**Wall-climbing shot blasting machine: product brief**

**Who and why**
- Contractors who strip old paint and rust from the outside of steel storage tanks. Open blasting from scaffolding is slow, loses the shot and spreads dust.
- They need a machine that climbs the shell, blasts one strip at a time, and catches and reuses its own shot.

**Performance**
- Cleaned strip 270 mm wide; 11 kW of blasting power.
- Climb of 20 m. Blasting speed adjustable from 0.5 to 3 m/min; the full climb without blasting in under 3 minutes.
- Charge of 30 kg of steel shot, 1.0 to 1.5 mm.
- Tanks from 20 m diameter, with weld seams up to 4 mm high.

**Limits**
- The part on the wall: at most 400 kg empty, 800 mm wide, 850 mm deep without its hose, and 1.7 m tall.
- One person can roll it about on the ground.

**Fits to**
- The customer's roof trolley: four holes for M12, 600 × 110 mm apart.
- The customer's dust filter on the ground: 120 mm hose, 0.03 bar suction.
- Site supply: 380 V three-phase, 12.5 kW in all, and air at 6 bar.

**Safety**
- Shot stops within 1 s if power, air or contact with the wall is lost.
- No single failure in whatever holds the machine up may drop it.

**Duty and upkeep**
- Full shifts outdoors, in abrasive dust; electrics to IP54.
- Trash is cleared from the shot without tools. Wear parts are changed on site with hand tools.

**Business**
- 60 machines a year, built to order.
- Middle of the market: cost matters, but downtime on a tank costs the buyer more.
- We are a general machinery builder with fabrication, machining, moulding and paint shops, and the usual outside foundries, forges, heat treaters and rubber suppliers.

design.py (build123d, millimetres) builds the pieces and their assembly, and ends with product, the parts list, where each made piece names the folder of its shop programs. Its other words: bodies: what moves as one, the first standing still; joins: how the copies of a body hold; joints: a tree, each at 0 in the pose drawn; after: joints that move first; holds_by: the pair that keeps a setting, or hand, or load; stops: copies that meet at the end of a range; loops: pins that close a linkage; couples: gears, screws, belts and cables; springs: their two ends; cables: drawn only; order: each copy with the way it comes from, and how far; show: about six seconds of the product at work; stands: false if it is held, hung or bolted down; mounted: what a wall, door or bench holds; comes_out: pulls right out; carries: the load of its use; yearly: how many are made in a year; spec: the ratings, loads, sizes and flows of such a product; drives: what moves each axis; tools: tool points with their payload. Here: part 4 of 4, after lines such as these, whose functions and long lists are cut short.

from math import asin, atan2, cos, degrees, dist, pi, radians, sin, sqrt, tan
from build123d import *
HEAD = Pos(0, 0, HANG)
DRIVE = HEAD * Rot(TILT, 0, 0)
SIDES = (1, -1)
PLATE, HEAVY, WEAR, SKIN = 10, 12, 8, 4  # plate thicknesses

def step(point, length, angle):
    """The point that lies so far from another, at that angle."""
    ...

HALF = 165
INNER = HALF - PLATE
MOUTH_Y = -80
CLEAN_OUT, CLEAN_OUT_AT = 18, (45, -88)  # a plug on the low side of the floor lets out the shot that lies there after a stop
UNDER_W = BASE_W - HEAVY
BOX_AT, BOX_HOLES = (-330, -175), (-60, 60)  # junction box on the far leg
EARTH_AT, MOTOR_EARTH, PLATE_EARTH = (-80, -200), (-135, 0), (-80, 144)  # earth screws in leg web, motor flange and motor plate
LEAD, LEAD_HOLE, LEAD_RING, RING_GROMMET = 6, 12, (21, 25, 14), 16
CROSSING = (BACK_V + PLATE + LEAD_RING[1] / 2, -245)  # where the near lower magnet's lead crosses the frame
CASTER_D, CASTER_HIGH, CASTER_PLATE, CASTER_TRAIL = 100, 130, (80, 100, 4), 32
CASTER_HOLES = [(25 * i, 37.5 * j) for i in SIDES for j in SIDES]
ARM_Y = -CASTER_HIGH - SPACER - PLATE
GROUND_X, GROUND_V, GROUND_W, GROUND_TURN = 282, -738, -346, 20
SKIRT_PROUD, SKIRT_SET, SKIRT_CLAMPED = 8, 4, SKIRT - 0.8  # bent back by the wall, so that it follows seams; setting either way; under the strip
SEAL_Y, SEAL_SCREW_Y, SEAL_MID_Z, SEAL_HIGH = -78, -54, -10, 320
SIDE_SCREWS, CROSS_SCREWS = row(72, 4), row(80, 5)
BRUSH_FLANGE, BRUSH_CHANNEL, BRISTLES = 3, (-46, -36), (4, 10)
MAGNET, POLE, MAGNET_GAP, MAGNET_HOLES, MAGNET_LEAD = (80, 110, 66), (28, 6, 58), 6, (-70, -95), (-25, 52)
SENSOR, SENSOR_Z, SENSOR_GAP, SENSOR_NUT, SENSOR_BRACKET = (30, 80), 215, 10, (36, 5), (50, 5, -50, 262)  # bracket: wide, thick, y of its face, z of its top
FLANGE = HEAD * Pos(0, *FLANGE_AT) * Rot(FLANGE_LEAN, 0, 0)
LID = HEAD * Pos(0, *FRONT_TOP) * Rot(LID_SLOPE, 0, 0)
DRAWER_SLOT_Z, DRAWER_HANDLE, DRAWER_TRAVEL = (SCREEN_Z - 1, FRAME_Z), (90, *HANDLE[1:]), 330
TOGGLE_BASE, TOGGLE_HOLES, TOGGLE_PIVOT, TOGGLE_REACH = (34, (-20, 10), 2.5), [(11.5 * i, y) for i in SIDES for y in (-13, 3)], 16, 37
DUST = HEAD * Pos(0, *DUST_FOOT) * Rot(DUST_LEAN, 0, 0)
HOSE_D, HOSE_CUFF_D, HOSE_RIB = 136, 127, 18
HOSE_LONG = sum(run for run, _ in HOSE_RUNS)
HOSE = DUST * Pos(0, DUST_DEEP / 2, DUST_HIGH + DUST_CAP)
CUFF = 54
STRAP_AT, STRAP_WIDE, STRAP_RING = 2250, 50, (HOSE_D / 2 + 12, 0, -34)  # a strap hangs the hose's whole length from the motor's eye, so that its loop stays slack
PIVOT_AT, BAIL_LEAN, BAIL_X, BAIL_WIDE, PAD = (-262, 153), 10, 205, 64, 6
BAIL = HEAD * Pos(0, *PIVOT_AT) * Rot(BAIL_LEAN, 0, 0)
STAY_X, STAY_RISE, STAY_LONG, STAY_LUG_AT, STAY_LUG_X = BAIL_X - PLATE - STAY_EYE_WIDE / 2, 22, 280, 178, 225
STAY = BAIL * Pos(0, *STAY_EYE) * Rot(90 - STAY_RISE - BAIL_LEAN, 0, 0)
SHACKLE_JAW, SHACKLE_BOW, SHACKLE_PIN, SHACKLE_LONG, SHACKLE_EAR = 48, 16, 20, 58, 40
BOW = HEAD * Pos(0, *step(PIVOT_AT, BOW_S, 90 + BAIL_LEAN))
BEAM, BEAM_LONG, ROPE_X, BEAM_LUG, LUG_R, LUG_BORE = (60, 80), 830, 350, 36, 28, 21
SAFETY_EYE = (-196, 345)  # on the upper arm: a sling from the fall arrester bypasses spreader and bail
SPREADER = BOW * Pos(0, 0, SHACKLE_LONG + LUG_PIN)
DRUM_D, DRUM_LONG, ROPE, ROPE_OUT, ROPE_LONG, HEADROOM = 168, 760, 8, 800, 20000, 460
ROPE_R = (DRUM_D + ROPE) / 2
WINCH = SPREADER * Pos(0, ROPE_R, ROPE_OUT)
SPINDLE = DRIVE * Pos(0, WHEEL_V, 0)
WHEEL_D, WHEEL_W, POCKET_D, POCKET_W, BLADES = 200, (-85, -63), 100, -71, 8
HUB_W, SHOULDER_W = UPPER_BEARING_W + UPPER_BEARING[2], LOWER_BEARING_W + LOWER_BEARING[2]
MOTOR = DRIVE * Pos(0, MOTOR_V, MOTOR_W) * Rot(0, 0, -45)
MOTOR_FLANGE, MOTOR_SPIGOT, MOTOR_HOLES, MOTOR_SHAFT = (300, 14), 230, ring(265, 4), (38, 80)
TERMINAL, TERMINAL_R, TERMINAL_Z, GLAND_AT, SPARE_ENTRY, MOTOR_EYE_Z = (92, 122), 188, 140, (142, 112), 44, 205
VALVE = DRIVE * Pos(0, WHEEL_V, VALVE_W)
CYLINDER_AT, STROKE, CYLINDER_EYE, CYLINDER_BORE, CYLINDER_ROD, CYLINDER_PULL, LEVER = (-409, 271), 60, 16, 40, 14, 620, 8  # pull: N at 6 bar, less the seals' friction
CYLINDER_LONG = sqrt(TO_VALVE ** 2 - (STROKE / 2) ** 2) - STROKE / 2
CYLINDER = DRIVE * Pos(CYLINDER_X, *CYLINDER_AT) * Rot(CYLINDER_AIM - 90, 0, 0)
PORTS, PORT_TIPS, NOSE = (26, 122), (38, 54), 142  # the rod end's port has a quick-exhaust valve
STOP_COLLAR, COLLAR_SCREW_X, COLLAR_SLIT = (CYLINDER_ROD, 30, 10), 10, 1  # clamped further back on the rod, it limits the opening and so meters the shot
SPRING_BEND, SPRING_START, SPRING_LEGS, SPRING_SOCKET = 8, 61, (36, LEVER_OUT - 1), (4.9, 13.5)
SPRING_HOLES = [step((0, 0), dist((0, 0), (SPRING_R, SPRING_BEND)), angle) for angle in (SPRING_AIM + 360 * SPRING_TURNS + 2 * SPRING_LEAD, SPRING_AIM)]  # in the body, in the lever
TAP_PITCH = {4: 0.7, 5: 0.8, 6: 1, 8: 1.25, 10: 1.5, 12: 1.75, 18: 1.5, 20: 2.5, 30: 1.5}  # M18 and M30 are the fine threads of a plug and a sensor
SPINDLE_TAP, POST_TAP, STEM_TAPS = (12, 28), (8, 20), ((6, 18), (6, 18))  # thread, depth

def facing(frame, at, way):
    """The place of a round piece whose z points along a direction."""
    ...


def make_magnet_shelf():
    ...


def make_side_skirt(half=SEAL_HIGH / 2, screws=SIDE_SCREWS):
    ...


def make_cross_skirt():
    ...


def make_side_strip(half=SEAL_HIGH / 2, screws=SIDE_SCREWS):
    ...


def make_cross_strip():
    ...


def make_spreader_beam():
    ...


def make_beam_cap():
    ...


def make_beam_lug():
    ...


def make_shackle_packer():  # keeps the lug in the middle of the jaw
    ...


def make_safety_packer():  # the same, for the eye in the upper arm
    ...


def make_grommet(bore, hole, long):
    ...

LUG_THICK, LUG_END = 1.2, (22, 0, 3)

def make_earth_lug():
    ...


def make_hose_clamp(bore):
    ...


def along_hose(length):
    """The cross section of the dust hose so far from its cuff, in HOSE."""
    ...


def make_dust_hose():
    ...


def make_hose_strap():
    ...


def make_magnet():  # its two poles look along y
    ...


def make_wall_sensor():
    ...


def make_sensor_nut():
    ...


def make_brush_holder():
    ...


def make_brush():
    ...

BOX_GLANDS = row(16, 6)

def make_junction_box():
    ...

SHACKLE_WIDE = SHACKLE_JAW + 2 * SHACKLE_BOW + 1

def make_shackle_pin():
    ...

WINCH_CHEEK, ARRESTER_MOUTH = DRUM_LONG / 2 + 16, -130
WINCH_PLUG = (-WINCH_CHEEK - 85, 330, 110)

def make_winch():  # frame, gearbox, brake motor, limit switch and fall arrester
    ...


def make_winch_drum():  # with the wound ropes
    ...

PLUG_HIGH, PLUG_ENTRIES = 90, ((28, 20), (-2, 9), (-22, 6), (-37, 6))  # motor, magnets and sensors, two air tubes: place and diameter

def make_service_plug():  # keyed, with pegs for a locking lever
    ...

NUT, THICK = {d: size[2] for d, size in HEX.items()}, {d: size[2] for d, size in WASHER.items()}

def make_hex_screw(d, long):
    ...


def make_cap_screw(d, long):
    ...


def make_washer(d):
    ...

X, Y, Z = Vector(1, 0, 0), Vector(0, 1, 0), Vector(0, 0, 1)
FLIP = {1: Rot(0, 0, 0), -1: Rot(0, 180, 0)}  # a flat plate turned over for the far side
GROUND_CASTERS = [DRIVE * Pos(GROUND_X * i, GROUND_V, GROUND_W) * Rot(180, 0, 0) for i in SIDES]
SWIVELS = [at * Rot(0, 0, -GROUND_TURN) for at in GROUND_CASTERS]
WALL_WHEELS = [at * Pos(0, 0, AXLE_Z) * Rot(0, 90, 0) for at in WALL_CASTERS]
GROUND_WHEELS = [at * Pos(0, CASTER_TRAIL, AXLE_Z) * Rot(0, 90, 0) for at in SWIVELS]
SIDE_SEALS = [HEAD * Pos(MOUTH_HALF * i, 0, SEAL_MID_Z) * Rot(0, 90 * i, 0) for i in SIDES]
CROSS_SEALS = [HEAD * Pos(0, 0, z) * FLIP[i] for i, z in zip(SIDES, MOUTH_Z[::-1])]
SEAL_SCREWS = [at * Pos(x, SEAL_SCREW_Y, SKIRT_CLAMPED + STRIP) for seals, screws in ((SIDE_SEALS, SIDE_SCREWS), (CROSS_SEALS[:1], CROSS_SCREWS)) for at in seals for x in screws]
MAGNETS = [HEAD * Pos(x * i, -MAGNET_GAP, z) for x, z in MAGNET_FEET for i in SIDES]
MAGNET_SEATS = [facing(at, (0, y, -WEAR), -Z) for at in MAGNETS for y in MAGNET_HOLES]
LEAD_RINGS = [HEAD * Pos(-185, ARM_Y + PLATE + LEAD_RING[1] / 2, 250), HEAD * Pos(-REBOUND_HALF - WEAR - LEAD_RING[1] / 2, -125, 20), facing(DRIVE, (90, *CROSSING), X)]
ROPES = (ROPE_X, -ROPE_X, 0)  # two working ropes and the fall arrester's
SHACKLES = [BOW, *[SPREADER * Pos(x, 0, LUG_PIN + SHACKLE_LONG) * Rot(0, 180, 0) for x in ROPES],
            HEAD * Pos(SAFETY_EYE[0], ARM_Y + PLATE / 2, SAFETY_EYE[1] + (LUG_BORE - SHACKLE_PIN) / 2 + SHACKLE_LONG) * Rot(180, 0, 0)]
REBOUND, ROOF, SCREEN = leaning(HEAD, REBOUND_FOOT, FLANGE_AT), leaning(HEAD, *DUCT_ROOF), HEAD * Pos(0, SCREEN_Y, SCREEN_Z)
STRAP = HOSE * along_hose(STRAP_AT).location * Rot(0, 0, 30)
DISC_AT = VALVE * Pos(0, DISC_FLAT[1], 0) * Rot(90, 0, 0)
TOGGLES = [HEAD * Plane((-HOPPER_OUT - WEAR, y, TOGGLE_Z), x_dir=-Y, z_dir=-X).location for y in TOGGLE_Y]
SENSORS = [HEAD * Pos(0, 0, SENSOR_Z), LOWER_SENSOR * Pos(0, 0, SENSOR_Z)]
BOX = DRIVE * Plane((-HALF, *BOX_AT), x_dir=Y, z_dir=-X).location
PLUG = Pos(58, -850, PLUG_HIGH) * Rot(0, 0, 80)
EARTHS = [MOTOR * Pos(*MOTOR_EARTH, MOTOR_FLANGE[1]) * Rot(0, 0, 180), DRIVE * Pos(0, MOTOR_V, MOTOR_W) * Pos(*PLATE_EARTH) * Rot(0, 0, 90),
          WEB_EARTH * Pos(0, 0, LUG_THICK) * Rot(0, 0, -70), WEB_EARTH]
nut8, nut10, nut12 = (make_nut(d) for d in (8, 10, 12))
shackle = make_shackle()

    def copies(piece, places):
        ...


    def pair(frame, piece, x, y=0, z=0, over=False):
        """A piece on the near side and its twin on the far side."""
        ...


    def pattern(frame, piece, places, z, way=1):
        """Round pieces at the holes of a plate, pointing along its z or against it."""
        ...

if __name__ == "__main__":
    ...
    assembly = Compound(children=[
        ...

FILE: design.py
        *copies(nut8, [facing(at, (*hole, z), Z) for z in (GROUND_W - UNDER_W + HEAVY, -NUT[8], CASTER_PLATE[2]) for at in GROUND_CASTERS for hole in CASTER_HOLES]),  # Height nut
        # seal, magnets and wall sensors
        *copies(make_side_skirt(), SIDE_SEALS),  # Side skirt
        CROSS_SEALS[0] * make_cross_skirt(),  # Cross skirt-1
        *copies(make_side_strip(), [at * Pos(0, 0, SKIRT_CLAMPED) for at in SIDE_SEALS]),  # Side strip
        CROSS_SEALS[0] * Pos(0, 0, SKIRT_CLAMPED) * make_cross_strip(),  # Cross strip-1
        *copies(make_hex_screw(6, 16), SEAL_SCREWS),  # Seal screw
        CROSS_SEALS[1] * make_brush_holder(),  # Brush holder-1
        CROSS_SEALS[1] * make_brush(),  # Brush-1
        *pattern(CROSS_SEALS[1], make_hex_screw(6, 12), [(x, SEAL_SCREW_Y) for x in CROSS_SCREWS], BRUSH_FLANGE),  # Brush screw
        *copies(make_magnet_shelf(), MAGNETS),  # Magnet shelf
        *copies(make_magnet(), MAGNETS),  # Magnet
        *copies(make_washer(8), MAGNET_SEATS),  # Magnet washer
        *copies(make_hex_screw(8, 20), [at * Pos(0, 0, THICK[8]) for at in MAGNET_SEATS]),  # Magnet screw
        *copies(make_wall_sensor(), [facing(at, (0, -SENSOR_GAP, 0), Y) for at in SENSORS]),  # Wall sensor
        *copies(make_sensor_nut(), [facing(at, (0, y, 0), Y * i) for at in SENSORS for i, y in zip(SIDES, (SENSOR_BRACKET[2], SENSOR_BRACKET[2] - SENSOR_BRACKET[1]))]),  # Sensor nut
        facing(DRIVE, (-HALF, *CROSSING), -X) * make_grommet(LEAD, LEAD_HOLE, PLATE),  # Grommet-1
        *copies(make_grommet(RING_GROMMET, LEAD_RING[0], LEAD_RING[2]), [at * Pos(0, 0, LEAD_RING[2]) for at in LEAD_RINGS]),  # Ring grommet
        *copies(make_earth_lug(), EARTHS),  # Earth lug
        *copies(make_hex_screw(6, 12), [at * Pos(0, 0, LUG_THICK) for at in EARTHS[:3]]),  # Earth screw
        BOX * make_junction_box(),  # Junction box-1
        *pattern(BOX, make_cap_screw(5, 12), [(0, y) for y in BOX_HOLES], 4),  # Box screw
        # hose, spreader and winch
        HOSE * make_dust_hose(),  # Dust hose-1
        HOSE * Pos(0, 0, CUFF / 2) * make_hose_clamp(HOSE_CUFF_D),  # Hose clamp-1
        STRAP * make_hose_strap(),  # Hose strap-1
        SPREADER * make_spreader_beam(),  # Spreader beam-1
        *pair(SPREADER, make_beam_cap(), (BEAM_LONG + SKIN) / 2),  # Beam cap
        *copies(make_beam_lug(), [SPREADER * Pos(0, 0, -BEAM[1] / 2) * FLIP[-1], *[SPREADER * Pos(x, 0, BEAM[1] / 2) for x in ROPES]]),  # Beam lug
        *copies(shackle, SHACKLES),  # Shackle
        *copies(make_shackle_pin(), [facing(at, (0, -SHACKLE_WIDE / 2, SHACKLE_LONG), -Y) for at in SHACKLES]),  # Shackle pin
        *copies(make_shackle_packer(), [facing(at, (0, HEAVY / 2 * i, SHACKLE_LONG), Y * i) for at in SHACKLES[:4] for i in SIDES]),  # Shackle packer
        *copies(make_safety_packer(), [facing(SHACKLES[4], (0, PLATE / 2 * i, SHACKLE_LONG), Y * i) for i in SIDES]),  # Safety packer
        PLUG * make_service_plug(),  # Service plug-1
        WINCH * make_winch(),  # Winch-1
        WINCH * Rot(0, 90, 0) * make_winch_drum(),  # Winch drum-1
    ])


# ================================================================ the product
def at(frame, *point):
    return tuple((frame * Pos(*point)).position)


def way(frame, vector):
    return tuple((frame * Pos(vector)).position - frame.position)


def each(name, count, first=1):
    return [f"{name}-{k}" for k in range(first, first + count)]


def put(names, frame, *moves):
    """A step of assembly: the copies, and their way out from their place."""
    names = [names] if isinstance(names, str) else names
    if len(moves) > 1:
        return {"put": names, "path": [way(frame, move) for move in moves]}
    return {"put": names, "from": way(frame, moves[0].normalized()), "travel": moves[0].length}


def both(name, frame, *moves, count=1, first=1):
    """The same step on the near side and, mirrored, on the far side."""
    return [put(each(name, count, first + k * count), frame, *[Vector(m.X * i, m.Y, m.Z) for m in moves]) for k, i in enumerate(SIDES)]


def group(name, first, *steps):
    return {"group": name, "steps": [{"put": [first] if isinstance(first, str) else first}, *steps]}


def cable(d, finish, points, body="head"):
    """A cable through points, in the direction that each point's neighbours give."""
    p = [Vector(q) for q in points]
    ways = [((b - here).normalized() + (here - a).normalized()) for a, here, b in zip([p[0] * 2 - p[1]] + p, p, p[1:] + [p[-1] * 2 - p[-2]])]
    return {"d": d, "finish": finish, "through": [[body, tuple(q), tuple(w.normalized())] for q, w in zip(p, ways)]}


def points(frame, *places):
    return [at(frame, *p) for p in places]


def into_plug(entry):
    return points(PLUG, (PLUG_ENTRIES[entry][0], 0, 80), (PLUG_ENTRIES[entry][0], 0, 40), (PLUG_ENTRIES[entry][0], 0, 0))


MOTOR_LEAD = Spline(*points(MOTOR, (GLAND_AT[0], -42, GLAND_AT[1]), (GLAND_AT[0], -72, GLAND_AT[1] + 1), (158, -132, 150), (168, -116, 226), (170, -50, 254), (165, 22, 240), (154, 68, 186),
                            (147, 72, 120), (158, 44, 62), (182, -24, 52), (228, -108, 24), (305, -186, -6), (368, -250, -55)),
                    *points(HEAD, (62, -817, -813), (60, -822, -880), (62, -824, -950)))
GRIP, GRIP_WIRES, GRIP_TURNS = (0.28, 0.9), 3, 4.5  # the stretch of the motor lead that the mesh grip holds


def grip_wire(start, hand):
    across, out = Vector(way(MOTOR, X)), []
    for k in range(41):
        u = GRIP[0] + (GRIP[1] - GRIP[0]) * k / 40
        ahead = MOTOR_LEAD % u
        across = (across - ahead * across.dot(ahead)).normalized()
        out.append(MOTOR_LEAD @ u + across.rotate(Axis((0, 0, 0), ahead), start + hand * 360 * GRIP_TURNS * k / 40) * 11.5)
    return out


def air_tube(k, *first):
    down = [(-70, -690, -208), (10, -724, -338), (58, -738, -410), (84, -768, -470), (95, -810, -602), (85, -834, -728), (66, -848, -867), (56, -858, -960)]
    return [*points(CYLINDER, (0, PORT_TIPS[k], PORTS[k]), (0, PORT_TIPS[k] + 14, PORTS[k])), *points(DRIVE, *first), *points(HEAD, *[(x + 7 * k, y + 2 * k, z) for x, y, z in down]), *into_plug(3 - k)]


def to_box(gland, *way_there):
    return [*way_there, *points(BOX, (84, BOX_GLANDS[gland], 22), (48, BOX_GLANDS[gland], 22))]


def from_magnet(k):
    return points(MAGNETS[k], *[(MAGNET_LEAD[0], -MAGNET[1] - out, MAGNET_LEAD[1]) for out in (12, 24)])


def from_sensor(k):
    return points(SENSORS[k], *[(0, -SENSOR_GAP - SENSOR[1] - out, 0) for out in (14, 28)])

def down_far_side(k):
    """One of the three leads that run from the upper arm through two rings."""
    x, y = step((0, 0), 4.5, 120 * k)
    rings = [points(place, (x, y, LEAD_RING[2] + 12), (x, y, -12)) for place in LEAD_RINGS[:2]]
    return [*rings[0], at(HEAD, x - 188, y - 130, 130), *rings[1], at(HEAD, x - 187, y - 138, -110)]


LEADS = [
    to_box(1, *from_magnet(0), *points(HEAD, (8, -166, 354), (-90, -176, 340), (-136, -150, 336), (-166, -138, 304)), *down_far_side(0)),
    to_box(2, *from_magnet(1), *points(HEAD, (-104, -158, 350), (-136, -138, 330), (-168, -132, 298)), *down_far_side(1)),
    to_box(0, *from_sensor(0), *points(HEAD, (-24, -138, 224), (-90, -142, 266), (-150, -142, 292), (-178, -142, 288)), *down_far_side(2)),
    to_box(3, *from_sensor(1), *points(HEAD, (-112, -136, -292), (-124, -138, -270), (-142, -120, -256), (-168, -112, -254))),
    to_box(5, *from_magnet(2), at(HEAD, 143, -166, -382), *points(DRIVE, (136, CROSSING[0] + 14, CROSSING[1] - 6), *[(x, *CROSSING) for x in (112, 80, 0, -INNER + 10, -HALF)],
                                                                (-HALF - 14, CROSSING[0] + 3, CROSSING[1]), (-HALF - 26, CROSSING[0] + 26, CROSSING[1] - 2),
                                                                (-HALF - 24, -262, CROSSING[1] - 10), (-HALF - 22, -232, -252), (-HALF - 22, -222, -232))),
    to_box(4, *from_magnet(3), *points(HEAD, (-204, -160, -366), (-214, -116, -320), (-212, -100, -288), (-196, -112, -272))),
]


def earth_lead(k, *between):
    """From the motor or its plate to the leg web, with slack for the motor's travel."""
    ends = [[at(lug, LUG_END[0] + out, *LUG_END[1:]) for out in (0, 10)] for lug in EARTHS[k::2]]
    return [*ends[0], *points(DRIVE, *between), *ends[1][::-1]]


TIE = [(74, -715, -789), (54, -656, -765), (0, -627, -755), (-54, -656, -765), (-73, -706, -785), (-54, -754, -803), (45, -832, -838), (68, -853, -840), (84, -846, -840), (82, -815, -830), (74, -719, -791)]

VIOLET, RED = "#54489c paint", "#b3202a paint"
S235, S355, WEAR_STEEL, C45, CRMO = "mild steel S235", "structural steel S355", "wear steel 450 HB", "steel C45", "alloy steel 42CrMo4"
MADE = [
    (S355, VIOLET, "Housing side, Corner post, Lid lug, Rear lid, Near leg, Far leg, Leg web, Base plate, Bracket, Outrigger, Lower arm, Arm gusset, Upper arm, Duct flange, Motor plate, "
                   "Hopper side, Far hopper side, Pivot boss, Bail upright, Pivot pad, Crossbar, Eye plate, Stay bracket, Stay lug, Lug gusset, Rebound side, Duct roof"),
    (S235, VIOLET, "Caster spacer, Hopper front, Hopper back, Funnel cheek, Funnel gore, Outlet plate, Hopper rim, Screen frame, Fill lid, Cylinder lug, "
                   "Dust duct, Dust duct back, Dust cap, Hose spigot, Guard top, Guard collar, Guard pan, Lead ring, Lid handle, Sensor bracket, Magnet shelf, "
                   "Lower sensor bracket, Screen rail, Screen, Drawer front, Drawer handle"),
    (WEAR_STEEL, VIOLET, "Housing floor, Housing roof, Rebound floor, Rebound lip, Duct floor, Deflector, Deflector wing"),
    (S355, "#3c3d40 paint", "Side bar, Cross bar"),
    (WEAR_STEEL, "#3c3d40 paint", "Mouth plate, Sill"),
    (S355, RED, "Spreader beam, Beam cap, Beam lug"),
    (WEAR_STEEL, "blackened steel", "Rebound liner, Floor liner, Roof liner"),
    (S235, "blackened steel", "Cross strip"),
    (CRMO, "blackened steel", "Near liner, Far liner, Back liner, Wear collar"),  # hardened to 52 HRC
    ("cast iron", VIOLET, "Bearing housing"),
    ("tool steel O1", "blackened steel", "Blade, Impeller, Control cage"),
    (CRMO, "blackened steel", "Spindle, Wheel disc"),
    (C45, VIOLET, "Wheel cover"),
    (C45, "blackened steel", "Hub, Flinger, Labyrinth ring, Centring plate, Bearing cap, Spindle sleeve, Motor sleeve, Feed spout, Valve body, Stem tube, Cage clamp"),
    (S235, "zinc steel", "End washer, Guard post, Shackle packer, Safety packer, Valve lever, Disc plate, Disc core"),
    ("spring steel", "blackened steel", "Return spring"),  # patented wire EN 10270-1 DH
    ("stainless steel 304", "stainless steel", "Side strip"),
    ("stainless steel 420", "stainless steel", "Valve stem"),
    ("rubber NR", "black rubber", "Side skirt, Cross skirt, Valve disc"),  # wear rubber, 70 Shore A
    ("foam", "black rubber", "Flange gasket, Lid gasket, Drawer gasket"),  # closed-cell EPDM
]
STANDARD = {  # class 8.8; screws in tapped holes that have no locking washer or nut go in with thread locker
    "ISO4017 M5x12": "Disc screw", "ISO4017 M6x12": "Earth screw, Brush screw", "ISO4017 M6x16": "Seal screw", "ISO4017 M8x12": "Roof liner screw", "ISO4017 M8x16": "Guard screw, Cover screw, Rebound screw, Floor liner screw",
    "ISO4017 M8x20": "Magnet screw", "ISO4017 M8x35": "Clamp screw", "ISO4017 M8x45": "Caster screw", "ISO4017 M8x60": "Height screw",
    "ISO4017 M10x20": "Rear lid screw, Bracket screw, Liner screw", "ISO4017 M10x25": "Back liner screw", "ISO4017 M10x35": "Flange screw",
    "ISO4017 M12x30": "End screw, Slide screw", "ISO4017 M12x40": "Stay screw", "ISO4017 M12x90": "Jack screw", "ISO4017 M20x50": "Pivot screw",
    "ISO4762 M4x12": "Collar screw", "ISO4762 M5x10": "Toggle screw", "ISO4762 M5x12": "Box screw", "ISO4762 M6x16": "Lever screw, Stem screw", "ISO4762 M6x20": "Cap screw", "ISO4762 M6x45": "Valve screw",
    "ISO4762 M10x30": "Unit screw", "ISO4762 M10x35": "Fork screw", "ISO4762 M10x50": "Cylinder screw", "ISO4762 M12x55": "Centre screw",
    "ISO10642 M8x22": "Deflector screw", "ISO10642 M8x25": "Wheel screw", "ISO10642 M12x45": "Motor screw",
    "ROD M8x30": "Guard stud", "ROD M10x80": "Lid stud", "ISO2338 6x16": "Impeller dowel, Drive dowel", "ISO2338 8x18": "Flange dowel",
    "ISO4032 M8": "Deflector nut, Height nut", "ISO4032 M10": "Flange nut", "ISO4032 M12": "Jack nut, Stay nut", "DIN315 M10": "Wing nut",
    "ISO7089 M8": "Magnet washer", "ISO7089 M10": "Flange stop", "ISO7089 M12": "Stay washer, Motor washer",
    "ISO7040 M8": "Caster nut", "ISO7040 M10": "Cylinder nut, Fork nut", "ISO7040 M12": "Stay lock nut, Motor nut",
}

SCREW_FINISH = {
    VIOLET: "Pivot screw, Bracket screw, Stay screw, Stay lock nut, Stay nut, Stay washer, Caster screw, Caster nut, Liner screw, Back liner screw, Rebound screw, Floor liner screw, Roof liner screw, "
            "Rear lid screw, Flange screw, Flange nut, Guard screw, Cover screw, Lid stud, Wing nut",
    "blackened steel": "Height screw, Height nut, Seal screw, Brush screw, Valve screw, Cylinder screw, Cylinder nut",
}


def bought(name, finish, material, grams, *threads):
    listed = [{"male": male, "d": d, "pitch": TAP_PITCH[d], "from": start, "to": end} for male, d, start, end in threads]
    return {"bought": name, "finish": finish, "material": material, "grams": grams, **({"threads": listed} if threads else {})}


MOTOR_NAME = "three-phase motor IEC 132M B5, 380 V 11 kW 22 A, 2930 rpm, IE3, IP54"
WINCH_NAME = "twin-rope winch 700 kg, 0.5 to 9 m/min, with helical-bevel gearbox 150:1, brake motor 380 V 1.5 kW with encoder and forced fan, limit switch and fall arrester"
CYLINDER_NAME = "round air cylinder 40 x 60, short body, 6 bar, double acting, with rear eye, rod fork, push-in fittings and a silenced quick-exhaust valve at the rod end's port"
TOGGLE_NAME = "horizontal toggle clamp, 900 N, which locks past centre"
BRUSH_NAME = "strip brush 408 long, 0.8 mm PA bristles, in a flanged holder"
RIGID_NAME, SWIVEL_NAME = "heavy-duty rigid caster 100 x 30, 300 kg", "swivel caster 100 x 30, 150 kg"
UPPER_NAME, LOWER_NAME = "deep groove ball bearing 6208-2Z", "deep groove ball bearing 6308-2Z"
UNITS = {
    "Motor case": bought(MOTOR_NAME, "#2c2f34 paint", "cast iron", 66000, (False, 6, (*MOTOR_EARTH, MOTOR_FLANGE[1]), (*MOTOR_EARTH, 0))),
    "Motor cowl": bought(MOTOR_NAME, "#555b62 paint", "steel", 2100),
    "Rating plate": bought(MOTOR_NAME, "aluminium", "aluminium", 10),
    "Motor rotor": bought(MOTOR_NAME, "steel", "steel", 21000, (False, 12, (0, 0, -MOTOR_SHAFT[1]), (0, 0, SPINDLE_TAP[1] - MOTOR_SHAFT[1]))),
    "Winch": bought(WINCH_NAME, "#4a4d52 paint", "steel", 80000),
    "Winch drum": bought(WINCH_NAME, "zinc steel", "steel", 40000),
    "Cylinder barrel": bought(CYLINDER_NAME, "#34343c paint", "aluminium", 500),
    "Cylinder rod": bought(CYLINDER_NAME, "steel", "steel", 260),
    "Toggle base": bought(TOGGLE_NAME, "blackened steel", "steel", 75),
    "Toggle arm": bought(TOGGLE_NAME, "blackened steel", "steel", 45),
    "Wall caster fork": bought(RIGID_NAME, "zinc steel", "steel", 570),
    "Wall wheel": bought(RIGID_NAME, "#d9d8c4 plastic", "PA6", 280),
    "Ground caster plate": bought(SWIVEL_NAME, "zinc steel", "steel", 380),
    "Ground caster fork": bought(SWIVEL_NAME, "zinc steel", "steel", 560),
    "Ground wheel": bought(SWIVEL_NAME, "#d9d8c4 plastic", "PA6", 280),
    "Upper inner ring": bought(UPPER_NAME, "steel", "steel", 110),
    "Upper outer ring": bought(UPPER_NAME, "steel", "steel", 260),
    "Lower inner ring": bought(LOWER_NAME, "steel", "steel", 190),
    "Lower outer ring": bought(LOWER_NAME, "steel", "steel", 440),
    "Motor pulley": bought("V-belt pulley SPZ 160-3, bored 38 H7 and keyed", "blackened steel", "cast iron", 3700),
    "Wheel pulley": bought("V-belt pulley SPZ 90-3, bored 30 H7 and keyed", "blackened steel", "cast iron", 1400),
    "Belt": bought("V-belt XPZ 1060", "black rubber", "rubber", 70),
    "Hub key": bought("parallel key DIN 6885 A 8x7x28", "steel", "steel", 12),
    "Pulley key": bought("parallel key DIN 6885 A 8x7x32", "steel", "steel", 13),
    "Motor key": bought("parallel key DIN 6885 A 10x8x63", "steel", "steel", 38),
    "Valve bush": bought("sintered bush ISO 2795 14x20x20", "bronze", "bronze", 22),
    "Stem wiper": bought("press-in shaft wiper 14x20x7", "black rubber", "rubber NBR", 2),
    "Stop collar": bought("two-piece clamp collar 14x30x10", "aluminium", "aluminium", 8, (False, 4, (-COLLAR_SCREW_X, COLLAR_SLIT / 2, 0), (-COLLAR_SCREW_X, 11, 0))),
    "Centre washer": bought("extra large washer ISO 7094 M12, hardened", "blackened steel", "steel", 43),
    "Flange washer": bought("wedge-locking washer pair DIN 25201 M10", VIOLET, "steel", 2),
    "Lock washer": bought("wedge-locking washer pair DIN 25201 M12", "zinc steel", "steel", 3),
    "Unit washer": bought("wedge-locking washer pair DIN 25201 M10", "zinc steel", "steel", 2),
    "Slide washer": bought("wide wedge-locking washer pair DIN 25201 M12", "zinc steel", "steel", 9),
    "Pivot washer": bought("wide wedge-locking washer pair DIN 25201 M20", VIOLET, "steel", 20),
    "Grease nipple": bought("grease nipple DIN 71412 A M6", "zinc steel", "steel", 3, (True, 6, (0, 0, 0), (0, 0, -5.5))),
    "Grommet": bought("push-in cable grommet, 6 bore, for a 12 hole", "black rubber", "rubber EPDM", 1),
    "Ring grommet": bought("push-in cable grommet, 16 bore, for a 21 hole", "black rubber", "rubber EPDM", 3),
    "Earth lug": bought("crimp ring terminal 6 mm2 M6", "steel", "copper", 2),
    "Lever washer": bought("large washer ISO 7093 M6", "zinc steel", "steel", 3),
    "Stem washer": bought("large washer ISO 7093 M6", "zinc steel", "steel", 3),
    "Liner peg": bought("unthreaded weld stud ISO 13918 8x12", VIOLET, "mild steel", 5),
    "Clean-out plug": bought("screw plug DIN 908 M18x1.5", "zinc steel", "steel", 32, (True, CLEAN_OUT, (0, 0, 0), (0, 0, -HEAVY))),
    "Feed sleeve": bought("soft gum-rubber sleeve 63 x 5, 66 long", "black rubber", "rubber NR", 70),
    "Sleeve clamp": bought("worm-drive hose clamp 60-80", "stainless steel", "stainless steel", 32),
    "Hose clamp": bought("worm-drive hose clamp 110-130", "stainless steel", "stainless steel", 45),
    "Dust hose": bought("ribbed suction hose 120, antistatic", "#ddd5bf plastic", "TPU", 4200),
    "Hose strap": bought("webbing hose strap 50 wide with a steel ring, 500 kg", "#e39a62 plastic", "fabric", 160),
    "Brush holder": bought(BRUSH_NAME, "blackened steel", "steel", 520),
    "Brush": bought(BRUSH_NAME, "black plastic", "PA6", 90),
    "Magnet": bought("two-pole electro-permanent magnet 80 x 66 x 110, 180 V DC, 2 A pulse", "blackened steel", "steel", 4000, *[(False, 8, (0, y, 0), (0, y, 14)) for y in MAGNET_HOLES]),
    "Wall sensor": bought("inductive safety sensor M30, range 15 mm, 24 V DC, for wiring in series", "stainless steel", "stainless steel", 190, (True, SENSOR[0], (0, 0, -15), (0, 0, -SENSOR[1]))),
    "Sensor nut": bought("sensor lock nut M30 x 1.5", "stainless steel", "stainless steel", 16, (False, SENSOR[0], (0, 0, 0), (0, 0, SENSOR_NUT[1]))),
    "Junction box": bought("junction box 64 x 104 x 40, IP65, with terminals and glands", "grey paint", "aluminium", 340),
    "Service plug": bought("modular heavy-duty plug, 4 x 40 A at 380 V, 2 x 16 A at 180 V DC, 4 signal contacts, 2 air ways", "grey paint", "aluminium", 550),
    "Stay": bought("tie rod M12x280 with rod eye and jam nut", "#2e2a58 paint", "steel", 320, (True, 12, (0, 0, 60), (0, 0, STAY_LONG))),
    "Shackle": bought("wide-mouth shackle 2 t", "zinc steel", "steel", 560, (False, 20, (0, SHACKLE_JAW / 2 - 0.5, SHACKLE_LONG), (0, SHACKLE_WIDE / 2, SHACKLE_LONG))),
    "Shackle pin": bought("screw pin for 2 t shackle", "zinc steel", "steel", 240, (True, 20, (0, 0, 20 - SHACKLE_WIDE), (0, 0, -SHACKLE_WIDE))),  # wired to its shackle through its eye
}

LID_UP = Z * 330
ORDER = [
    group("frame", "Housing floor-1", *both("Housing side", DRIVE, X * 40), put(each("Liner peg", 2), DRIVE, Z * 60), *both("Corner post", DRIVE, Z * 100), put("Housing roof-1", DRIVE, Z * 40), put(each("Lid lug", 2), DRIVE, Z * 40),
          put("Rebound floor-1", DRIVE, Z * 160), *both("Rebound side", HEAD, X * 40), put("Rebound lip-1", HEAD, Y * 80), put("Mouth plate-1", HEAD, Y * 40), put("Duct flange-1", FLANGE, Z * 40),
          put(each("Side bar", 2), HEAD, Y * 60), put(each("Cross bar", 2), HEAD, Y * 60), put("Near leg-1", DRIVE, X * 60), put("Far leg-1", DRIVE, X * -60), put("Leg web-1", DRIVE, Y * -80),
          put("Base plate-1", DRIVE, Y * -130), *both("Bracket", DRIVE, X * 50), put(each("Outrigger", 2), DRIVE, Z * -120), *both("Lower arm", HEAD, X * 170), *both("Arm gusset", HEAD, X * 150),
          put(["Sill-1", "Lower sensor bracket-1", *each("Magnet shelf", 2, 3)], HEAD, Y * 220), put("Lead ring-2", HEAD, X * -80), put("Lead ring-3", DRIVE, Y * 300),
          put(each("Flange nut", 4)[::2], FLANGE, X * 200), put(each("Flange nut", 4)[1::2], FLANGE, X * -200), put(each("Flange stop", 4), FLANGE, Z * 40), put("Flange dowel-1", FLANGE, Z * 40)),
    put("@frame", HEAD, Z * 10),
    put("Near liner-1", DRIVE, X * -50, Y * -270), put("Far liner-1", DRIVE, X * 50, Y * -270),
    *both("Liner screw", DRIVE, X * 70), *both("Rebound liner", HEAD, X * -30, Y * 160), *both("Rebound screw", HEAD, X * 70),
    put("Floor liner-1", HEAD, Y * 220), put(each("Floor liner screw", 2), REBOUND, Z * 420),
    put("Back liner-1", DRIVE, Y * -130), put("Back liner-2", DRIVE, Y * -130), put("Rear lid-1", DRIVE, Y * -60, Z * 200), put(each("Rear lid screw", 4), DRIVE, Y * -400),
    put(each("Back liner screw", 2), DRIVE, Y * -400),
    put("Jack screw-1", DRIVE, Y * 200), put("Jack nut-1", DRIVE, Y * -400), put("Earth lug-4", DRIVE, Y * -400), put("Earth lug-3", DRIVE, Y * -400), put("Earth screw-3", DRIVE, Y * -400),
    group("spindle with bearings", "Spindle-1", put(["Upper inner ring-1", "Upper outer ring-1"], DRIVE, Z * 70), put(["Lower inner ring-1", "Lower outer ring-1"], DRIVE, Z * -150),
          put("Hub key-1", DRIVE, X * 40)),
    group("hub", "Hub-1", put("Flinger-1", DRIVE, Z * -50)),
    group("spindle unit", "Bearing housing-1", put("@spindle with bearings", DRIVE, Z * -190), put("Bearing cap-1", DRIVE, Z * -130), put(each("Cap screw", 4), DRIVE, Z * -130),
          put("Labyrinth ring-1", DRIVE, Z * 60), put("@hub", DRIVE, Z * 70), put("Wear collar-1", DRIVE, Z * 40), put("Grease nipple-1", DRIVE, Y * 40)),
    put("@spindle unit", DRIVE, Z * -330), put(each("Unit washer", 4), DRIVE, Z * -300), put(each("Unit screw", 4), DRIVE, Z * -310), put("Clean-out plug-1", DRIVE, Z * -80, X * 60, Y * 320),
    put("Wheel disc-1", DRIVE, Z * 112, Y * -260), put(each("Wheel screw", 4), DRIVE, Z * 280),
    *[put(f"Blade-{k + 1}", SPINDLE * Rot(0, 0, 360 * k / BLADES), X * -45, Z * 280) for k in range(BLADES)],
    group("centring plate", "Centring plate-1", put([*each("Drive dowel", 2), *each("Impeller dowel", 2)], DRIVE, Z * 30)), put("@centring plate", DRIVE, Z * 280),
    put("Wheel cover-1", DRIVE, Z * 50, Y * -280), put(each("Cover screw", 4), DRIVE, Z * 220), put("Control cage-1", DRIVE, Z * 270),
    put("Impeller-1", DRIVE, Z * 270), put("Centre washer-1", DRIVE, Z * 270), put("Centre screw-1", DRIVE, Z * 310),
    put(each("Cage clamp", 2), DRIVE, Z * 210), put(each("Clamp screw", 2), DRIVE, Z * 220), put("Feed spout-1", DRIVE, Z * 230),
    put("Feed sleeve-1", DRIVE, Z * 180), put(each("Sleeve clamp", 2), DRIVE, Z * 180),
    group("motor", ["Motor case-1", "Motor cowl-1", "Rating plate-1", "Motor rotor-1"], put("Motor key-1", MOTOR, X * 160), put("Motor plate-1", MOTOR, Z * -100),
          *[put(f"{name}-{k + 1}", MOTOR, Vector(*hole) / 2) for name in ("Motor washer", "Motor nut") for k, hole in enumerate(MOTOR_HOLES)],
          put(each("Motor screw", 4), MOTOR, Z * -110), put("Motor sleeve-1", MOTOR, Z * -90),
          put("Earth lug-1", MOTOR, X * -100), put("Earth screw-1", MOTOR, Z * 18, X * -100), put("Earth lug-2", DRIVE, Z * 420), put("Earth screw-2", DRIVE, Z * 420)),
    put("@motor", DRIVE, Y * -8, Z * 480), put(each("Slide washer", 4)[::2], DRIVE, Z * 480), put(each("Slide washer", 4)[1::2], DRIVE, Z * 20, Y * -120),
    put(each("Slide screw", 4)[::2], DRIVE, Z * 500), put(each("Slide screw", 4)[1::2], DRIVE, Z * 32, Y * -120),
    put("Spindle sleeve-1", DRIVE, Z * -160), put(each("Guard stud", 4), DRIVE, Z * -120),
    group("guard top", "Guard top-1", put("Guard collar-1", DRIVE, Z * 20)), put("@guard top", DRIVE, Z * -150), put(each("Guard post", 4), DRIVE, Z * -110),
    put("Pulley key-1", DRIVE, X * 10, Z * -90), put(["Motor pulley-1", "Wheel pulley-1"], DRIVE, Z * -90), put(each("End washer", 2), DRIVE, Z * -60), put(each("Lock washer", 2), DRIVE, Z * -60),
    put(each("End screw", 2), DRIVE, Z * -80),
    {"put": each("Belt", 3), "in_place": "wound"},  # laid in their grooves with the motor slid toward the wheel, then tensioned
    put("Guard pan-1", DRIVE, Z * -120), put(each("Guard screw", 4), DRIVE, Z * -40),
    group("screen frame", "Screen frame-1", put(each("Screen rail", 2), HEAD, Z * -40)),
    group("hopper weldment", "Hopper front-1", put("@screen frame", HEAD, Y * 250), put("Hopper back-1", HEAD, Y * 150), put("Outlet plate-1", DRIVE, Z * -40),
          put("Duct floor-1", HEAD, Y * 150), put("Duct roof-1", HEAD, Y * 200), put("Hopper side-1", HEAD, X * 40), put("Far hopper side-1", HEAD, X * -40),
          *both("Funnel cheek", HEAD, X * 130), *both("Funnel gore", HEAD, X * 130),
          put("Duct flange-2", FLANGE, Z * -60), put("Flange dowel-2", FLANGE, Z * -40), put(each("Deflector wing", 2), LID, Z * 200), put("Hopper rim-1", LID, Z * 40), put(each("Lid stud", 2), LID, Z * 40),
          put("Upper arm-1", HEAD, Z * 280), put(["Sensor bracket-1", "Lead ring-1", *each("Magnet shelf", 2)], HEAD, Y * 120), *both("Pivot boss", HEAD, X * 150), *both("Stay lug", HEAD, X * 150),
          *both("Lug gusset", HEAD, X * 150), put("Cylinder lug-1", HEAD, X * -150), put("Dust duct back-1", HEAD, Y * -120), put("Dust duct-1", DUST, Y * -130),
          put("Dust cap-1", DUST, Z * 40), put("Hose spigot-1", DUST, Z * 40)),
    group("deflector", "Deflector-1", put(each("Deflector nut", 2), LID, Y * 40)), group("lid", "Fill lid-1", put("Lid handle-1", LID, Z * 20)),
    group("drawer", "Screen-1", put("Drawer front-1", HEAD, X * -20), put("Drawer handle-1", HEAD, X * -20), put("Drawer gasket-1", HEAD, X * 340)),
    group("stem tube", "Stem tube-1", put("Valve bush-2", DRIVE, X * -30)),
    group("disc", "Disc plate-1", put("Disc core-1", DISC_AT, Z * 20), put("Valve disc-1", DISC_AT, Z * 20), put("Disc plate-2", DISC_AT, Z * 20)),
    group("valve", "Valve body-1", *both("Stem wiper", DRIVE, X * 50), put("Valve bush-1", DRIVE, X * 50), put("@stem tube", DRIVE, X * -50), put("Valve stem-1", DRIVE, X * -220),
          put("@disc", DRIVE, Z * 70), put(each("Disc screw", 2), DRIVE, Y * -12.5, Z * 60), put("Stem washer-1", DRIVE, X * 20), put("Stem screw-1", DRIVE, X * 40),
          put("Return spring-1", DRIVE, X * -130), put("Valve lever-1", DRIVE, X * -30), put("Lever washer-1", DRIVE, X * -20), put("Lever screw-1", DRIVE, X * -40)),  # the lever winds the spring before the fork is pinned
    group("cylinder", ["Cylinder barrel-1", "Cylinder rod-1"], put("Stop collar-1", CYLINDER, Y * 40), put("Stop collar-2", CYLINDER, Y * -40),
          put("Collar screw-1", CYLINDER, Y * 40), put("Collar screw-2", CYLINDER, Y * -40)),
    group("hopper", "@hopper weldment", put("Roof liner-1", ROOF, Z * 30, Y * -260), put(each("Roof liner screw", 2), ROOF, Z * -220),
          put("@deflector", LID, Y * -86, Z * 290), put(each("Deflector screw", 2), LID, LID_UP), put("Lid gasket-1", LID, LID_UP),
          put("@lid", LID, LID_UP), put(each("Wing nut", 2), LID, LID_UP), put("@valve", DRIVE, Z * -90), put(each("Valve screw", 4), DRIVE, Z * -90),
          put("@cylinder", CYLINDER, Y * 200), put("Cylinder screw-1", DRIVE, X * 480), put("Cylinder nut-1", DRIVE, X * -140),
          put("Fork screw-1", DRIVE, X * -180), put("Fork nut-1", DRIVE, X * 30, Y * -250),
          put("@drawer", HEAD, X * -DRAWER_TRAVEL), put([*each("Toggle base", 2), *each("Toggle arm", 2)], HEAD, X * -80), put(each("Toggle screw", 8), HEAD, X * -80)),
    put("Flange gasket-1", FLANGE, Z * 200), {"put": ["@hopper"], "path": [way(FLANGE, Z * 7), way(DRIVE, Z * 300)]},
    put(each("Flange washer", 4)[::2], FLANGE, Z * 37, X * 280), put(each("Flange washer", 4)[1::2], FLANGE, Z * 37, X * -280),
    put(each("Flange screw", 4)[::2], FLANGE, Z * 37, X * 280), put(each("Flange screw", 4)[1::2], FLANGE, Z * 37, X * -280),
    *[group(f"stay {k}", f"Stay-{k}", put(f"Stay nut-{k + 2}", STAY, Z * 140), put(f"Stay washer-{k + 2}", STAY, Z * 130)) for k in (1, 2)],
    *[put(f"@stay {k + 1}", STAY, Z * -115, X * 160 * i) for k, i in enumerate(SIDES)], put(each("Stay washer", 2), STAY, Z * 400), put(each("Stay nut", 2), STAY, Z * 400),
    group("bail weldment", "Crossbar-1", *both("Bail upright", BAIL, X * 30), *both("Pivot pad", BAIL, X * 30), put("Eye plate-1", BAIL, Z * 30)),
    group("bail", "@bail weldment", *both("Stay bracket", BAIL, Y * -120), *both("Bracket screw", BAIL, X * 40, count=2)),
    put("@bail", BAIL, Z * 650), *both("Pivot washer", BAIL, X * 130), *both("Pivot screw", BAIL, X * 170),
    *both("Stay lock nut", STAY, Y * -60, X * 170), *both("Stay screw", BAIL, X * 190),
    put(each("Caster spacer", 4), HEAD, Y * 170), put([*each("Wall caster fork", 4), *each("Wall wheel", 4)], HEAD, Y * 150),
    put(each("Caster screw", 16), HEAD, Y * 190), put(each("Caster nut", 16), HEAD, Y * -700),
    put(each("Height screw", 8), DRIVE, Z * 90), put(each("Height nut", 8), DRIVE, Z * -80), put(each("Height nut", 8, 9), DRIVE, Z * -80),
    put([*each("Ground caster plate", 2), *each("Ground caster fork", 2), *each("Ground wheel", 2)], DRIVE, Z * -80),
    *[put(each("Height nut", 8, 17)[k::4], GROUND_CASTERS[0], Z * 14, Y * 3 * hole[1]) for k, hole in enumerate(CASTER_HOLES)],
    put("Grommet-1", DRIVE, X * -170), put("Ring grommet-1", HEAD, Z * 18, Y * 180), put("Ring grommet-2", HEAD, Z * 18, X * -150), put("Ring grommet-3", DRIVE, X * 18, Y * 340),
    put(each("Magnet", 4), HEAD, Y * 140), put(each("Magnet washer", 8), HEAD, Z * -24, Y * 140), put(each("Magnet screw", 8), HEAD, Z * -24, Y * 140),
    *[group(f"sensor {k}", f"Wall sensor-{k}", put(f"Sensor nut-{2 * k - 1}", HEAD, Y * 60)) for k in (1, 2)], put("@sensor 1", HEAD, Y * 130), put("@sensor 2", HEAD, Y * 130),
    put("Sensor nut-2", HEAD, Y * -52, X * 50, Y * 140), put("Sensor nut-4", HEAD, Y * -52, Z * 50, Y * 140),
    put("Cross skirt-1", HEAD, Y * 100), put(["Brush holder-1", "Brush-1"], HEAD, Y * 100), put(each("Side skirt", 2), HEAD, Y * 100), put("Cross strip-1", HEAD, Y * 100), put(each("Side strip", 2), HEAD, Y * 100),
    *both("Seal screw", HEAD, X * 130, count=4), put(each("Seal screw", 5, 9), HEAD, Z * 20, Y * 90), put(each("Brush screw", 5), HEAD, Z * -26, Y * 90),
    put("Junction box-1", BOX, Z * 180), put(each("Box screw", 2), BOX, Z * 180),
    group("hose", "Dust hose-1", put("Hose clamp-1", HOSE, Z * -50)), put("@hose", HOSE, Z * 75, X * 420), {"put": ["Hose strap-1"], "in_place": "tied"},
    {**put("Shackle-1", BAIL, Z * -6.3, Y * 130), "turn": {"at": at(BOW, 0, 0, 0), "axis": (1, 0, 0), "angle": 90 + BAIL_LEAN}},
    group("spreader", "Spreader beam-1", *both("Beam cap", SPREADER, X * 20), put("Beam lug-1", SPREADER, Z * -20), put(each("Beam lug", 3, 2), SPREADER, Z * 20)),
    put("@spreader", SPREADER, Z * 120), put(each("Shackle", 3, 2), SPREADER, Z * 80),
    *[put(each("Shackle packer", 2, 2 * k + 1), SPREADER, X * 100) for k in range(4)], put("Shackle pin-1", SPREADER, Y * -100, X * 480), put(each("Shackle pin", 3, 2), SPREADER, Y * -100, Z * 150),
    put("Shackle-5", HEAD, Z * 400), put(each("Safety packer", 2), HEAD, X * -150), put("Shackle pin-5", HEAD, Y * 200),
    put("Service plug-1", PLUG, Z * -60), put(["Winch-1", "Winch drum-1"], WINCH, Z * 100),
]


def named(steps):
    return [name for s in steps for name in (named(s["steps"]) if "steps" in s else s["put"]) if name[0] != "@"]


def welded(*seams):
    """MIG fillet welds, 5 mm in the wheel housing, and stud welds: each seam names a copy, then the copies welded to it; * stands for both of a pair."""
    out = []
    for seam in seams:
        first, *others = seam.split(", ")
        out += [[first.replace("*", k), other.replace("*", k), "weld"] for other in others for k in ("12" if "*" in first + other else "1")]
    return out


CASTER_NAMES = ["upper near", "upper far", "lower near", "lower far"]
TOGGLE_NAMES = ["inboard", "outboard"]
MOVING = {
    "drum": ["Winch drum-1"],
    "rotor": ["Motor rotor-1", "Motor key-1", "Motor sleeve-1", "Motor pulley-1", "End washer-1", "Lock washer-1", "End screw-1"],
    "wheel": ["Spindle-1", "Upper inner ring-1", "Lower inner ring-1", "Hub key-1", "Hub-1", "Wheel disc-1", *each("Blade", BLADES), *each("Wheel screw", 4), "Centring plate-1", "Flinger-1",
              *each("Drive dowel", 2), *each("Impeller dowel", 2), "Impeller-1", "Centre washer-1", "Centre screw-1", "Spindle sleeve-1", "Pulley key-1", "Wheel pulley-1", "End washer-2", "Lock washer-2", "End screw-2"],
    "cage": ["Control cage-1"],
    "butterfly": ["Valve stem-1", "Valve disc-1", "Disc core-1", *each("Disc plate", 2), *each("Disc screw", 2), "Stem washer-1", "Stem screw-1", "Valve lever-1", "Lever washer-1", "Lever screw-1"],
    "drawer": ["Screen-1", "Drawer front-1", "Drawer handle-1", "Drawer gasket-1"],
    **{f"{name} toggle": [f"Toggle arm-{k + 1}"] for k, name in enumerate(TOGGLE_NAMES)},
    "barrel": ["Cylinder barrel-1"],
    "piston": ["Cylinder rod-1", "Fork screw-1", "Fork nut-1", *each("Stop collar", 2), *each("Collar screw", 2)],
    **{f"{name} wheel": [f"Wall wheel-{k + 1}"] for k, name in enumerate(CASTER_NAMES)},
    **{f"{name} ground {part}": [f"{piece}-{k + 1}"] for k, name in enumerate(("near", "far")) for part, piece in (("fork", "Ground caster fork"), ("wheel", "Ground wheel"))},
}
HEAD_COPIES = [name for name in named(ORDER) if name != "Winch-1" and not any(name in body for body in MOVING.values())]


def hinge(name, on, moves, frame, axis, **more):
    return {"name": name, "type": "hinge", "on": on, "moves": moves, "at": at(frame, 0, 0, 0), "axis": way(frame, axis), **more}


def hoisted(up, turns):
    return {"drum": -degrees(up / ROPE_R), "motor": 360 * turns, **{f"{name} caster": -degrees(up / (CASTER_D / 2)) for name in CASTER_NAMES}}


PAYLOAD, HEAD_KG, WINCH_KG = 30, 360, 120
HOIST, SHOW_RISE = [-HEADROOM, ROPE_LONG - HEADROOM], 350
ROPE_STARTS = [at(WINCH, x, -ROPE_R, 0 if x else ARRESTER_MOUTH) for x in ROPES]
ROPE_ENDS = [at(shackle, 0, 0, -SHACKLE_JAW / 2 - SHACKLE_BOW) for shackle in SHACKLES[1:4]]

product = {
    "name": "Wall-climbing shot blasting machine",
    "yearly": 60,
    "pieces": {
        **{name: {"folder": name.lower().replace(" ", "_"), "material": material, "finish": finish} for material, finish, names in MADE for name in names.split(", ")},
        **{name: {"bought": size, **{"finish": finish for finish, those in SCREW_FINISH.items() if name in those.split(", ")}} for size, names in STANDARD.items() for name in names.split(", ")},
        **UNITS,
    },
    "bodies": {"roof": ["Winch-1"], "head": HEAD_COPIES, **MOVING},
    "joins": [
        *welded("Housing floor-1, Housing side-*, Corner post-*, Mouth plate-1, Leg web-1", "Housing roof-1, Housing side-*, Lid lug-*, Rebound floor-1", "Housing side-*, Corner post-*, Rebound side-*, Liner peg-*",
                "Mouth plate-1, Housing side-*, Rebound side-*, Rebound lip-1, Side bar-*, Cross bar-*, Sill-1", "Rebound side-*, Rebound floor-1, Rebound lip-1, Duct flange-1", "Sill-1, Side bar-*",
                "Duct flange-1, Rebound floor-1, Rebound lip-1, " + ", ".join([*each("Flange nut", 4), *each("Flange stop", 4)]), "Rebound side-2, Lead ring-2", "Leg web-1, Lead ring-3",
                "Near leg-1, Housing side-1, Leg web-1, Base plate-1, Bracket-1, Lower arm-1, Arm gusset-1", "Far leg-1, Housing side-2, Leg web-1, Base plate-1, Bracket-2, Lower arm-2, Arm gusset-2, Lower sensor bracket-1",
                "Base plate-1, Leg web-1, Bracket-*, Outrigger-*", "Lower arm-*, Arm gusset-*", "Lower arm-1, Magnet shelf-3", "Lower arm-2, Magnet shelf-4", "Guard top-1, Guard collar-1", "Deflector-1, Deflector nut-*", "Fill lid-1, Lid handle-1",
                *[f"{side}, Hopper front-1, Hopper back-1, Duct roof-1, Duct floor-1, Screen frame-1, Duct flange-2, Hopper rim-1, Upper arm-1, Funnel cheek-{k}, Pivot boss-{k}, Stay lug-{k}, "
                  f"Lug gusset-{k}, Deflector wing-{k}" for k, side in ((1, "Hopper side-1"), (2, "Far hopper side-1"))], "Screen frame-1, Screen rail-*", "Drawer front-1, Screen-1, Drawer handle-1",
                "Hopper front-1, Screen frame-1, Funnel cheek-*, Outlet plate-1, Hopper rim-1, Dust duct-1, Dust duct back-1", "Hopper back-1, Screen frame-1, Funnel gore-*, Outlet plate-1, Duct floor-1",
                "Funnel gore-*, Funnel cheek-*, Outlet plate-1", "Duct flange-2, Duct floor-1, Duct roof-1", "Hopper rim-1, Duct roof-1, Lid stud-*, Deflector wing-*", "Stay lug-*, Lug gusset-*", "Far hopper side-1, Cylinder lug-1",
                "Dust duct-1, Dust duct back-1, Dust cap-1", "Dust cap-1, Dust duct back-1, Hose spigot-1", "Upper arm-1, Sensor bracket-1, Lead ring-1, Magnet shelf-*",
                "Crossbar-1, Bail upright-*, Eye plate-1", "Bail upright-*, Pivot pad-*", "Spreader beam-1, Beam cap-*, Beam lug-*, Beam lug-3, Beam lug-4"),
        ["Upper inner ring-1", "Spindle-1", "press"], ["Lower inner ring-1", "Spindle-1", "press"],
        ["Hub-1", "Spindle-1", "press"], ["Flinger-1", "Hub-1", "press"], ["Labyrinth ring-1", "Bearing housing-1", "press"],
        *[[dowel, "Centring plate-1", "press"] for dowel in (*each("Drive dowel", 2), *each("Impeller dowel", 2))], *[[f"Flange dowel-{k}", f"Duct flange-{k}", "press"] for k in (1, 2)],
        ["Hub key-1", "Spindle-1", "press"], ["Pulley key-1", "Spindle-1", "press"], ["Motor key-1", "Motor rotor-1", "press"],
        *[[bush, "Valve body-1", "press"] for bush in ("Valve bush-1", "Stem tube-1", *each("Stem wiper", 2))], ["Valve bush-2", "Stem tube-1", "press"],
        *[[half, "Cylinder rod-1", "clamp"] for half in each("Stop collar", 2)], ["Drawer gasket-1", "Drawer front-1", "glue"],
        ["Grommet-1", "Far leg-1", "press"], *[[f"Ring grommet-{k}", f"Lead ring-{k}", "press"] for k in (1, 2, 3)], ["Brush-1", "Brush holder-1", "crimp"], ["Lid gasket-1", "Hopper rim-1", "glue"],
        # Sleeve and hose are stretched over their necks by hand, and it is the clamps that hold them
        *[[clamp, "Feed sleeve-1", "clamp"] for clamp in each("Sleeve clamp", 2)], ["Feed sleeve-1", "Feed spout-1", "press"], ["Feed sleeve-1", "Valve body-1", "press"],
        ["Hose clamp-1", "Dust hose-1", "clamp"], ["Dust hose-1", "Hose spigot-1", "press"], ["Hose strap-1", "Dust hose-1", "tie"],
        ["Shackle-1", "Eye plate-1", "linked"],
    ],
    "joints": [
        hinge("drum", "roof", "drum", WINCH, X, range=[degrees(paid / ROPE_R) for paid in HOIST]),
        {"name": "hoist", "type": "cord", "on": "roof", "moves": "head", "at": ROPE_STARTS[2], "axis": (0, 0, -1), "range": HOIST},
        hinge("motor", "head", "rotor", MOTOR, Z),
        hinge("blast wheel", "head", "wheel", SPINDLE * Pos(0, 0, HUB_W), Z),
        hinge("control cage", "head", "cage", SPINDLE, Z, holds_by=["Cage clamp-1", "Control cage-1"]),
        hinge("shot valve", "head", "butterfly", VALVE, X, range=[0, 90]),
        hinge("cylinder swing", "head", "barrel", CYLINDER, X, range=[-5, 5]),
        {"name": "valve cylinder", "type": "slide", "on": "barrel", "moves": "piston", "at": at(CYLINDER, 0, 0, 100), "axis": way(CYLINDER, Z), "range": [0, STROKE]},
        *[hinge(f"{name} clamp", "head", f"{name} toggle", place * Pos(0, 0, TOGGLE_PIVOT), X, range=[0, 90], holds_by=[f"Toggle base-{k + 1}", f"Toggle arm-{k + 1}"])
          for k, (name, place) in enumerate(zip(TOGGLE_NAMES, TOGGLES))],
        {"name": "screen drawer", "type": "slide", "on": "head", "moves": "drawer", "at": at(SCREEN, 0, 0, 0), "axis": (-1, 0, 0), "range": [0, DRAWER_TRAVEL], "comes_out": True,
         "after": {f"{name} clamp": 90 for name in TOGGLE_NAMES}, "holds_by": ["Toggle arm-1", "Drawer front-1"]},
        *[hinge(f"{name} caster", "head", f"{name} wheel", place, Z) for name, place in zip(CASTER_NAMES, WALL_WHEELS)],
        *[hinge(f"{name} swivel", "head", f"{name} ground fork", place, Z) for name, place in zip(("near", "far"), SWIVELS)],
        *[hinge(f"{name} ground caster", f"{name} ground fork", f"{name} ground wheel", place, Z) for name, place in zip(("near", "far"), GROUND_WHEELS)],
    ],
    "stops": [{"joint": "valve cylinder", "at": end, "between": [piece, "Cylinder barrel-1"]} for end, piece in ((0, "Stop collar-1"), (STROKE, "Cylinder rod-1"))],

    "loops": [{"between": ["piston", "butterfly"], "at": at(CYLINDER, 0, 0, CYLINDER_LONG), "axis": (1, 0, 0)}],
    "springs": [{"copy": "Return spring-1", **{end: [body, at(VALVE, -x, *hole)] for end, body, x, hole in zip(("from", "to"), ("head", "butterfly"), SPRING_LEGS, SPRING_HOLES)}}],
    "couples": [
        {"follows": "hoist", "drive": "drum", "ratio": ROPE_R * pi / 180, "drum": "Winch drum-1"},
        {"follows": "blast wheel", "drive": "motor", "between": ["Wheel pulley-1", "Motor pulley-1"], "belt": "Belt-2"},
    ],
    "drives": [
        {"joint": "drum", "by": ["Winch-1", "Winch drum-1"], "rated": 600, "peak": 900, "speed": 96, "brake": True},
        {"joint": "motor", "by": ["Motor case-1", "Motor rotor-1"], "rated": 36, "peak": 83, "speed": 2930 * 6},
        {"joint": "valve cylinder", "by": ["Cylinder barrel-1", "Cylinder rod-1"], "rated": CYLINDER_PULL, "peak": 710, "speed": 100},
    ],
    "tools": [{"on": "Mouth plate-1", "at": at(HEAD, 0, 0, 0), "payload_kg": PAYLOAD}],
    # Supplies, all from the ground cabinet (left out) through the service plug, or to the winch's own socket:
    #   380 V 3-phase, 22 A: soft starter with DC braking, and overload relay -> 4G6 rubber lead in a mesh grip -> wheel motor (no encoder)
    #   earth: the 4G6 lead's green-yellow core -> motor case -> 6 mm2 bond -> leg web -> bond -> motor plate; the flange's stops, on bare lands, bond the hopper
    #   180 V DC, a pulse of 8 A to switch on and a reversed one to switch off: fuse and controller -> 7 x 1.5 cable with earth -> junction box -> a lead to each magnet, in parallel (4 V lost in 20 m)
    #   24 V DC, 0.2 A: safety relay -> four cores of that cable -> junction box -> a lead to each wall sensor, their outputs in series
    #   air, 6 bar: pressure switch and spring-return 5/2 valve -> two 6 mm tubes -> valve cylinder; without power the air runs it out and shuts the shot valve, and without air the return spring does
    #   380 V 3-phase, 3.7 A: vector inverter, held to 3 m/min while the wheel's starter is on, and brake contactor -> winch socket -> brake motor; its encoder, its fan and the limit switch are wired to the same terminal box
    #   The wall is the mouth's guard: when either sensor loses it, or the filter's vacuum switch or the air's pressure switch opens, the safety relay drops the air valve and the starter, which then brakes the motor with direct current.
    #   The cabinet's stop button drops starter, inverter, brake and air valve; the magnets hold without current until they are switched off.
    "cables": [
        *[{"d": ROPE, "finish": "steel", "through": [["roof", start, (0, 0, -1)], ["head", end, (0, 0, -1)]]} for start, end in zip(ROPE_STARTS, ROPE_ENDS)],
        cable(ROPE, "steel", [ROPE_ENDS[2], *points(SPREADER, (-30, 52, 120), (-110, 84, -20)), *points(HEAD, (-190, -200, 620), (SAFETY_EYE[0], ARM_Y + 3, 500)),
                              at(SHACKLES[4], 0, 0, -SHACKLE_JAW / 2 - SHACKLE_BOW)]),  # the safety sling
        cable(20, "black rubber", [*[MOTOR_LEAD @ (k / 40) for k in range(41)], *into_plug(0)]),
        *[cable(3, "white plastic", grip_wire(360 * k / GRIP_WIRES, hand)) for k in range(GRIP_WIRES) for hand in SIDES],
        cable(7, "white plastic", [MOTOR_LEAD @ GRIP[0], *points(MOTOR, (194, -21, 215), (203, -33, 198), (194, -68, 196), (162, -94, 201), (112, -120, MOTOR_EYE_Z))]),  # the grip's hanger
        cable(22, "#c02848 plastic", points(MOTOR, (203, -33, 198), (194, -68, 196))),  # its sleeve
        cable(22, "#e39a62 plastic", [*points(MOTOR, (124, -124, MOTOR_EYE_Z - 32)), *points(HEAD, (52, -692, -496), (102, -744, -608), (122, -788, -728), (106, -786, -930)),
                                      at(STRAP, STRAP_RING[0], 0, STRAP_RING[2] - 20)]),  # the hose's sling
        cable(9, "white plastic", points(MOTOR, (146, -146, 146), (168, -124, 116), (192, -96, 76), (222, -78, 48))),  # its loose end, tucked under the motor lead
        *[cable(22, "#e39a62 plastic", points(MOTOR, (214, -71, 16), (222, y, -20))) for y in (-76, -54)],
        cable(20, "#e39a62 plastic", points(MOTOR, (128, -128, 176), (146, -134, 160), (152, -122, 140), (138, -144, 132), (126, -146, 152))),  # the sling's knot
        cable(14, "white plastic", points(MOTOR, (142, -142, 118), (146, -150, 84), (150, -152, 56))),  # its label
        cable(6, "#dc4a58 plastic", air_tube(0, (-132, -560, 176))),
        cable(6, "#dc4a58 plastic", air_tube(1, (-148, -450, 158), (-125, -535, 166))),
        *[cable(LEAD, "black rubber", lead) for lead in LEADS],
        cable(5, "#8fae2a plastic", earth_lead(0, (-134, -440, -256), (-142, -404, -232), (-132, -388, -217))),
        cable(5, "#8fae2a plastic", earth_lead(1, (-66, -400, -272), (-66, -390, -254))),
        cable(8, "#b9b6ac plastic", points(HEAD, *TIE)),  # ties the leads to the hose
        cable(9, "black rubber", [*points(BOX, (-50, 0, 24), (-110, 0, 24)), *points(DRIVE, (-192, -680, -190), (-170, -800, -250)),
                                  *points(HEAD, (-70, -630, -660), (0, -636, -755), (4, -631, -820), (14, -632, -885), (74, -670, -950), (84, -780, -962), (62, -842, -988)), *into_plug(1)]),
        cable(8, "black rubber", points(WINCH, (WINCH_CHEEK + 70, 0, 55), (WINCH_CHEEK + 66, 20, 110), (WINCH_CHEEK - 10, 130, 150), (-WINCH_CHEEK + 40, 195, 200), (WINCH_PLUG[0] + 45, 195, 200)), "roof"),
    ],
    "order": ORDER,
    "show": [
        {"move": {"valve cylinder": STROKE}, "seconds": 0.6},
        {"move": {"motor": 720}, "seconds": 1},
        {"move": {"valve cylinder": 0, "motor": 1440}, "seconds": 0.6},
        {"move": hoisted(SHOW_RISE, 14), "seconds": 3.5, "steady": True},
        {"move": {"valve cylinder": STROKE, "motor": 360 * 15}, "seconds": 0.6},
        {"move": hoisted(0, 16), "seconds": 2.5},
    ],
    "stands": False,
    "mounted": ["Winch-1"],
    "carries": [{"on": ["Outlet plate-1"], "newtons": 10 * PAYLOAD}],
    "spec": {
        "grams": 1000 * (HEAD_KG + WINCH_KG), "volts": 380, "watts": 12500, "ip": 54,
        "work": [{"drive": "valve cylinder", "by": "fluid", "out": "shot valve", "travel": 90, "newtons": 3000, "rated": CYLINDER_PULL}],
        "flows": [{"of": "air", "bar": 0.03, "in": at(HEAD, 0, MOUTH_Y + PLATE / 2, 40), "out": tuple((HOSE * along_hose(HOSE_LONG - 30).location).position), "bore": 60}],
    },
}
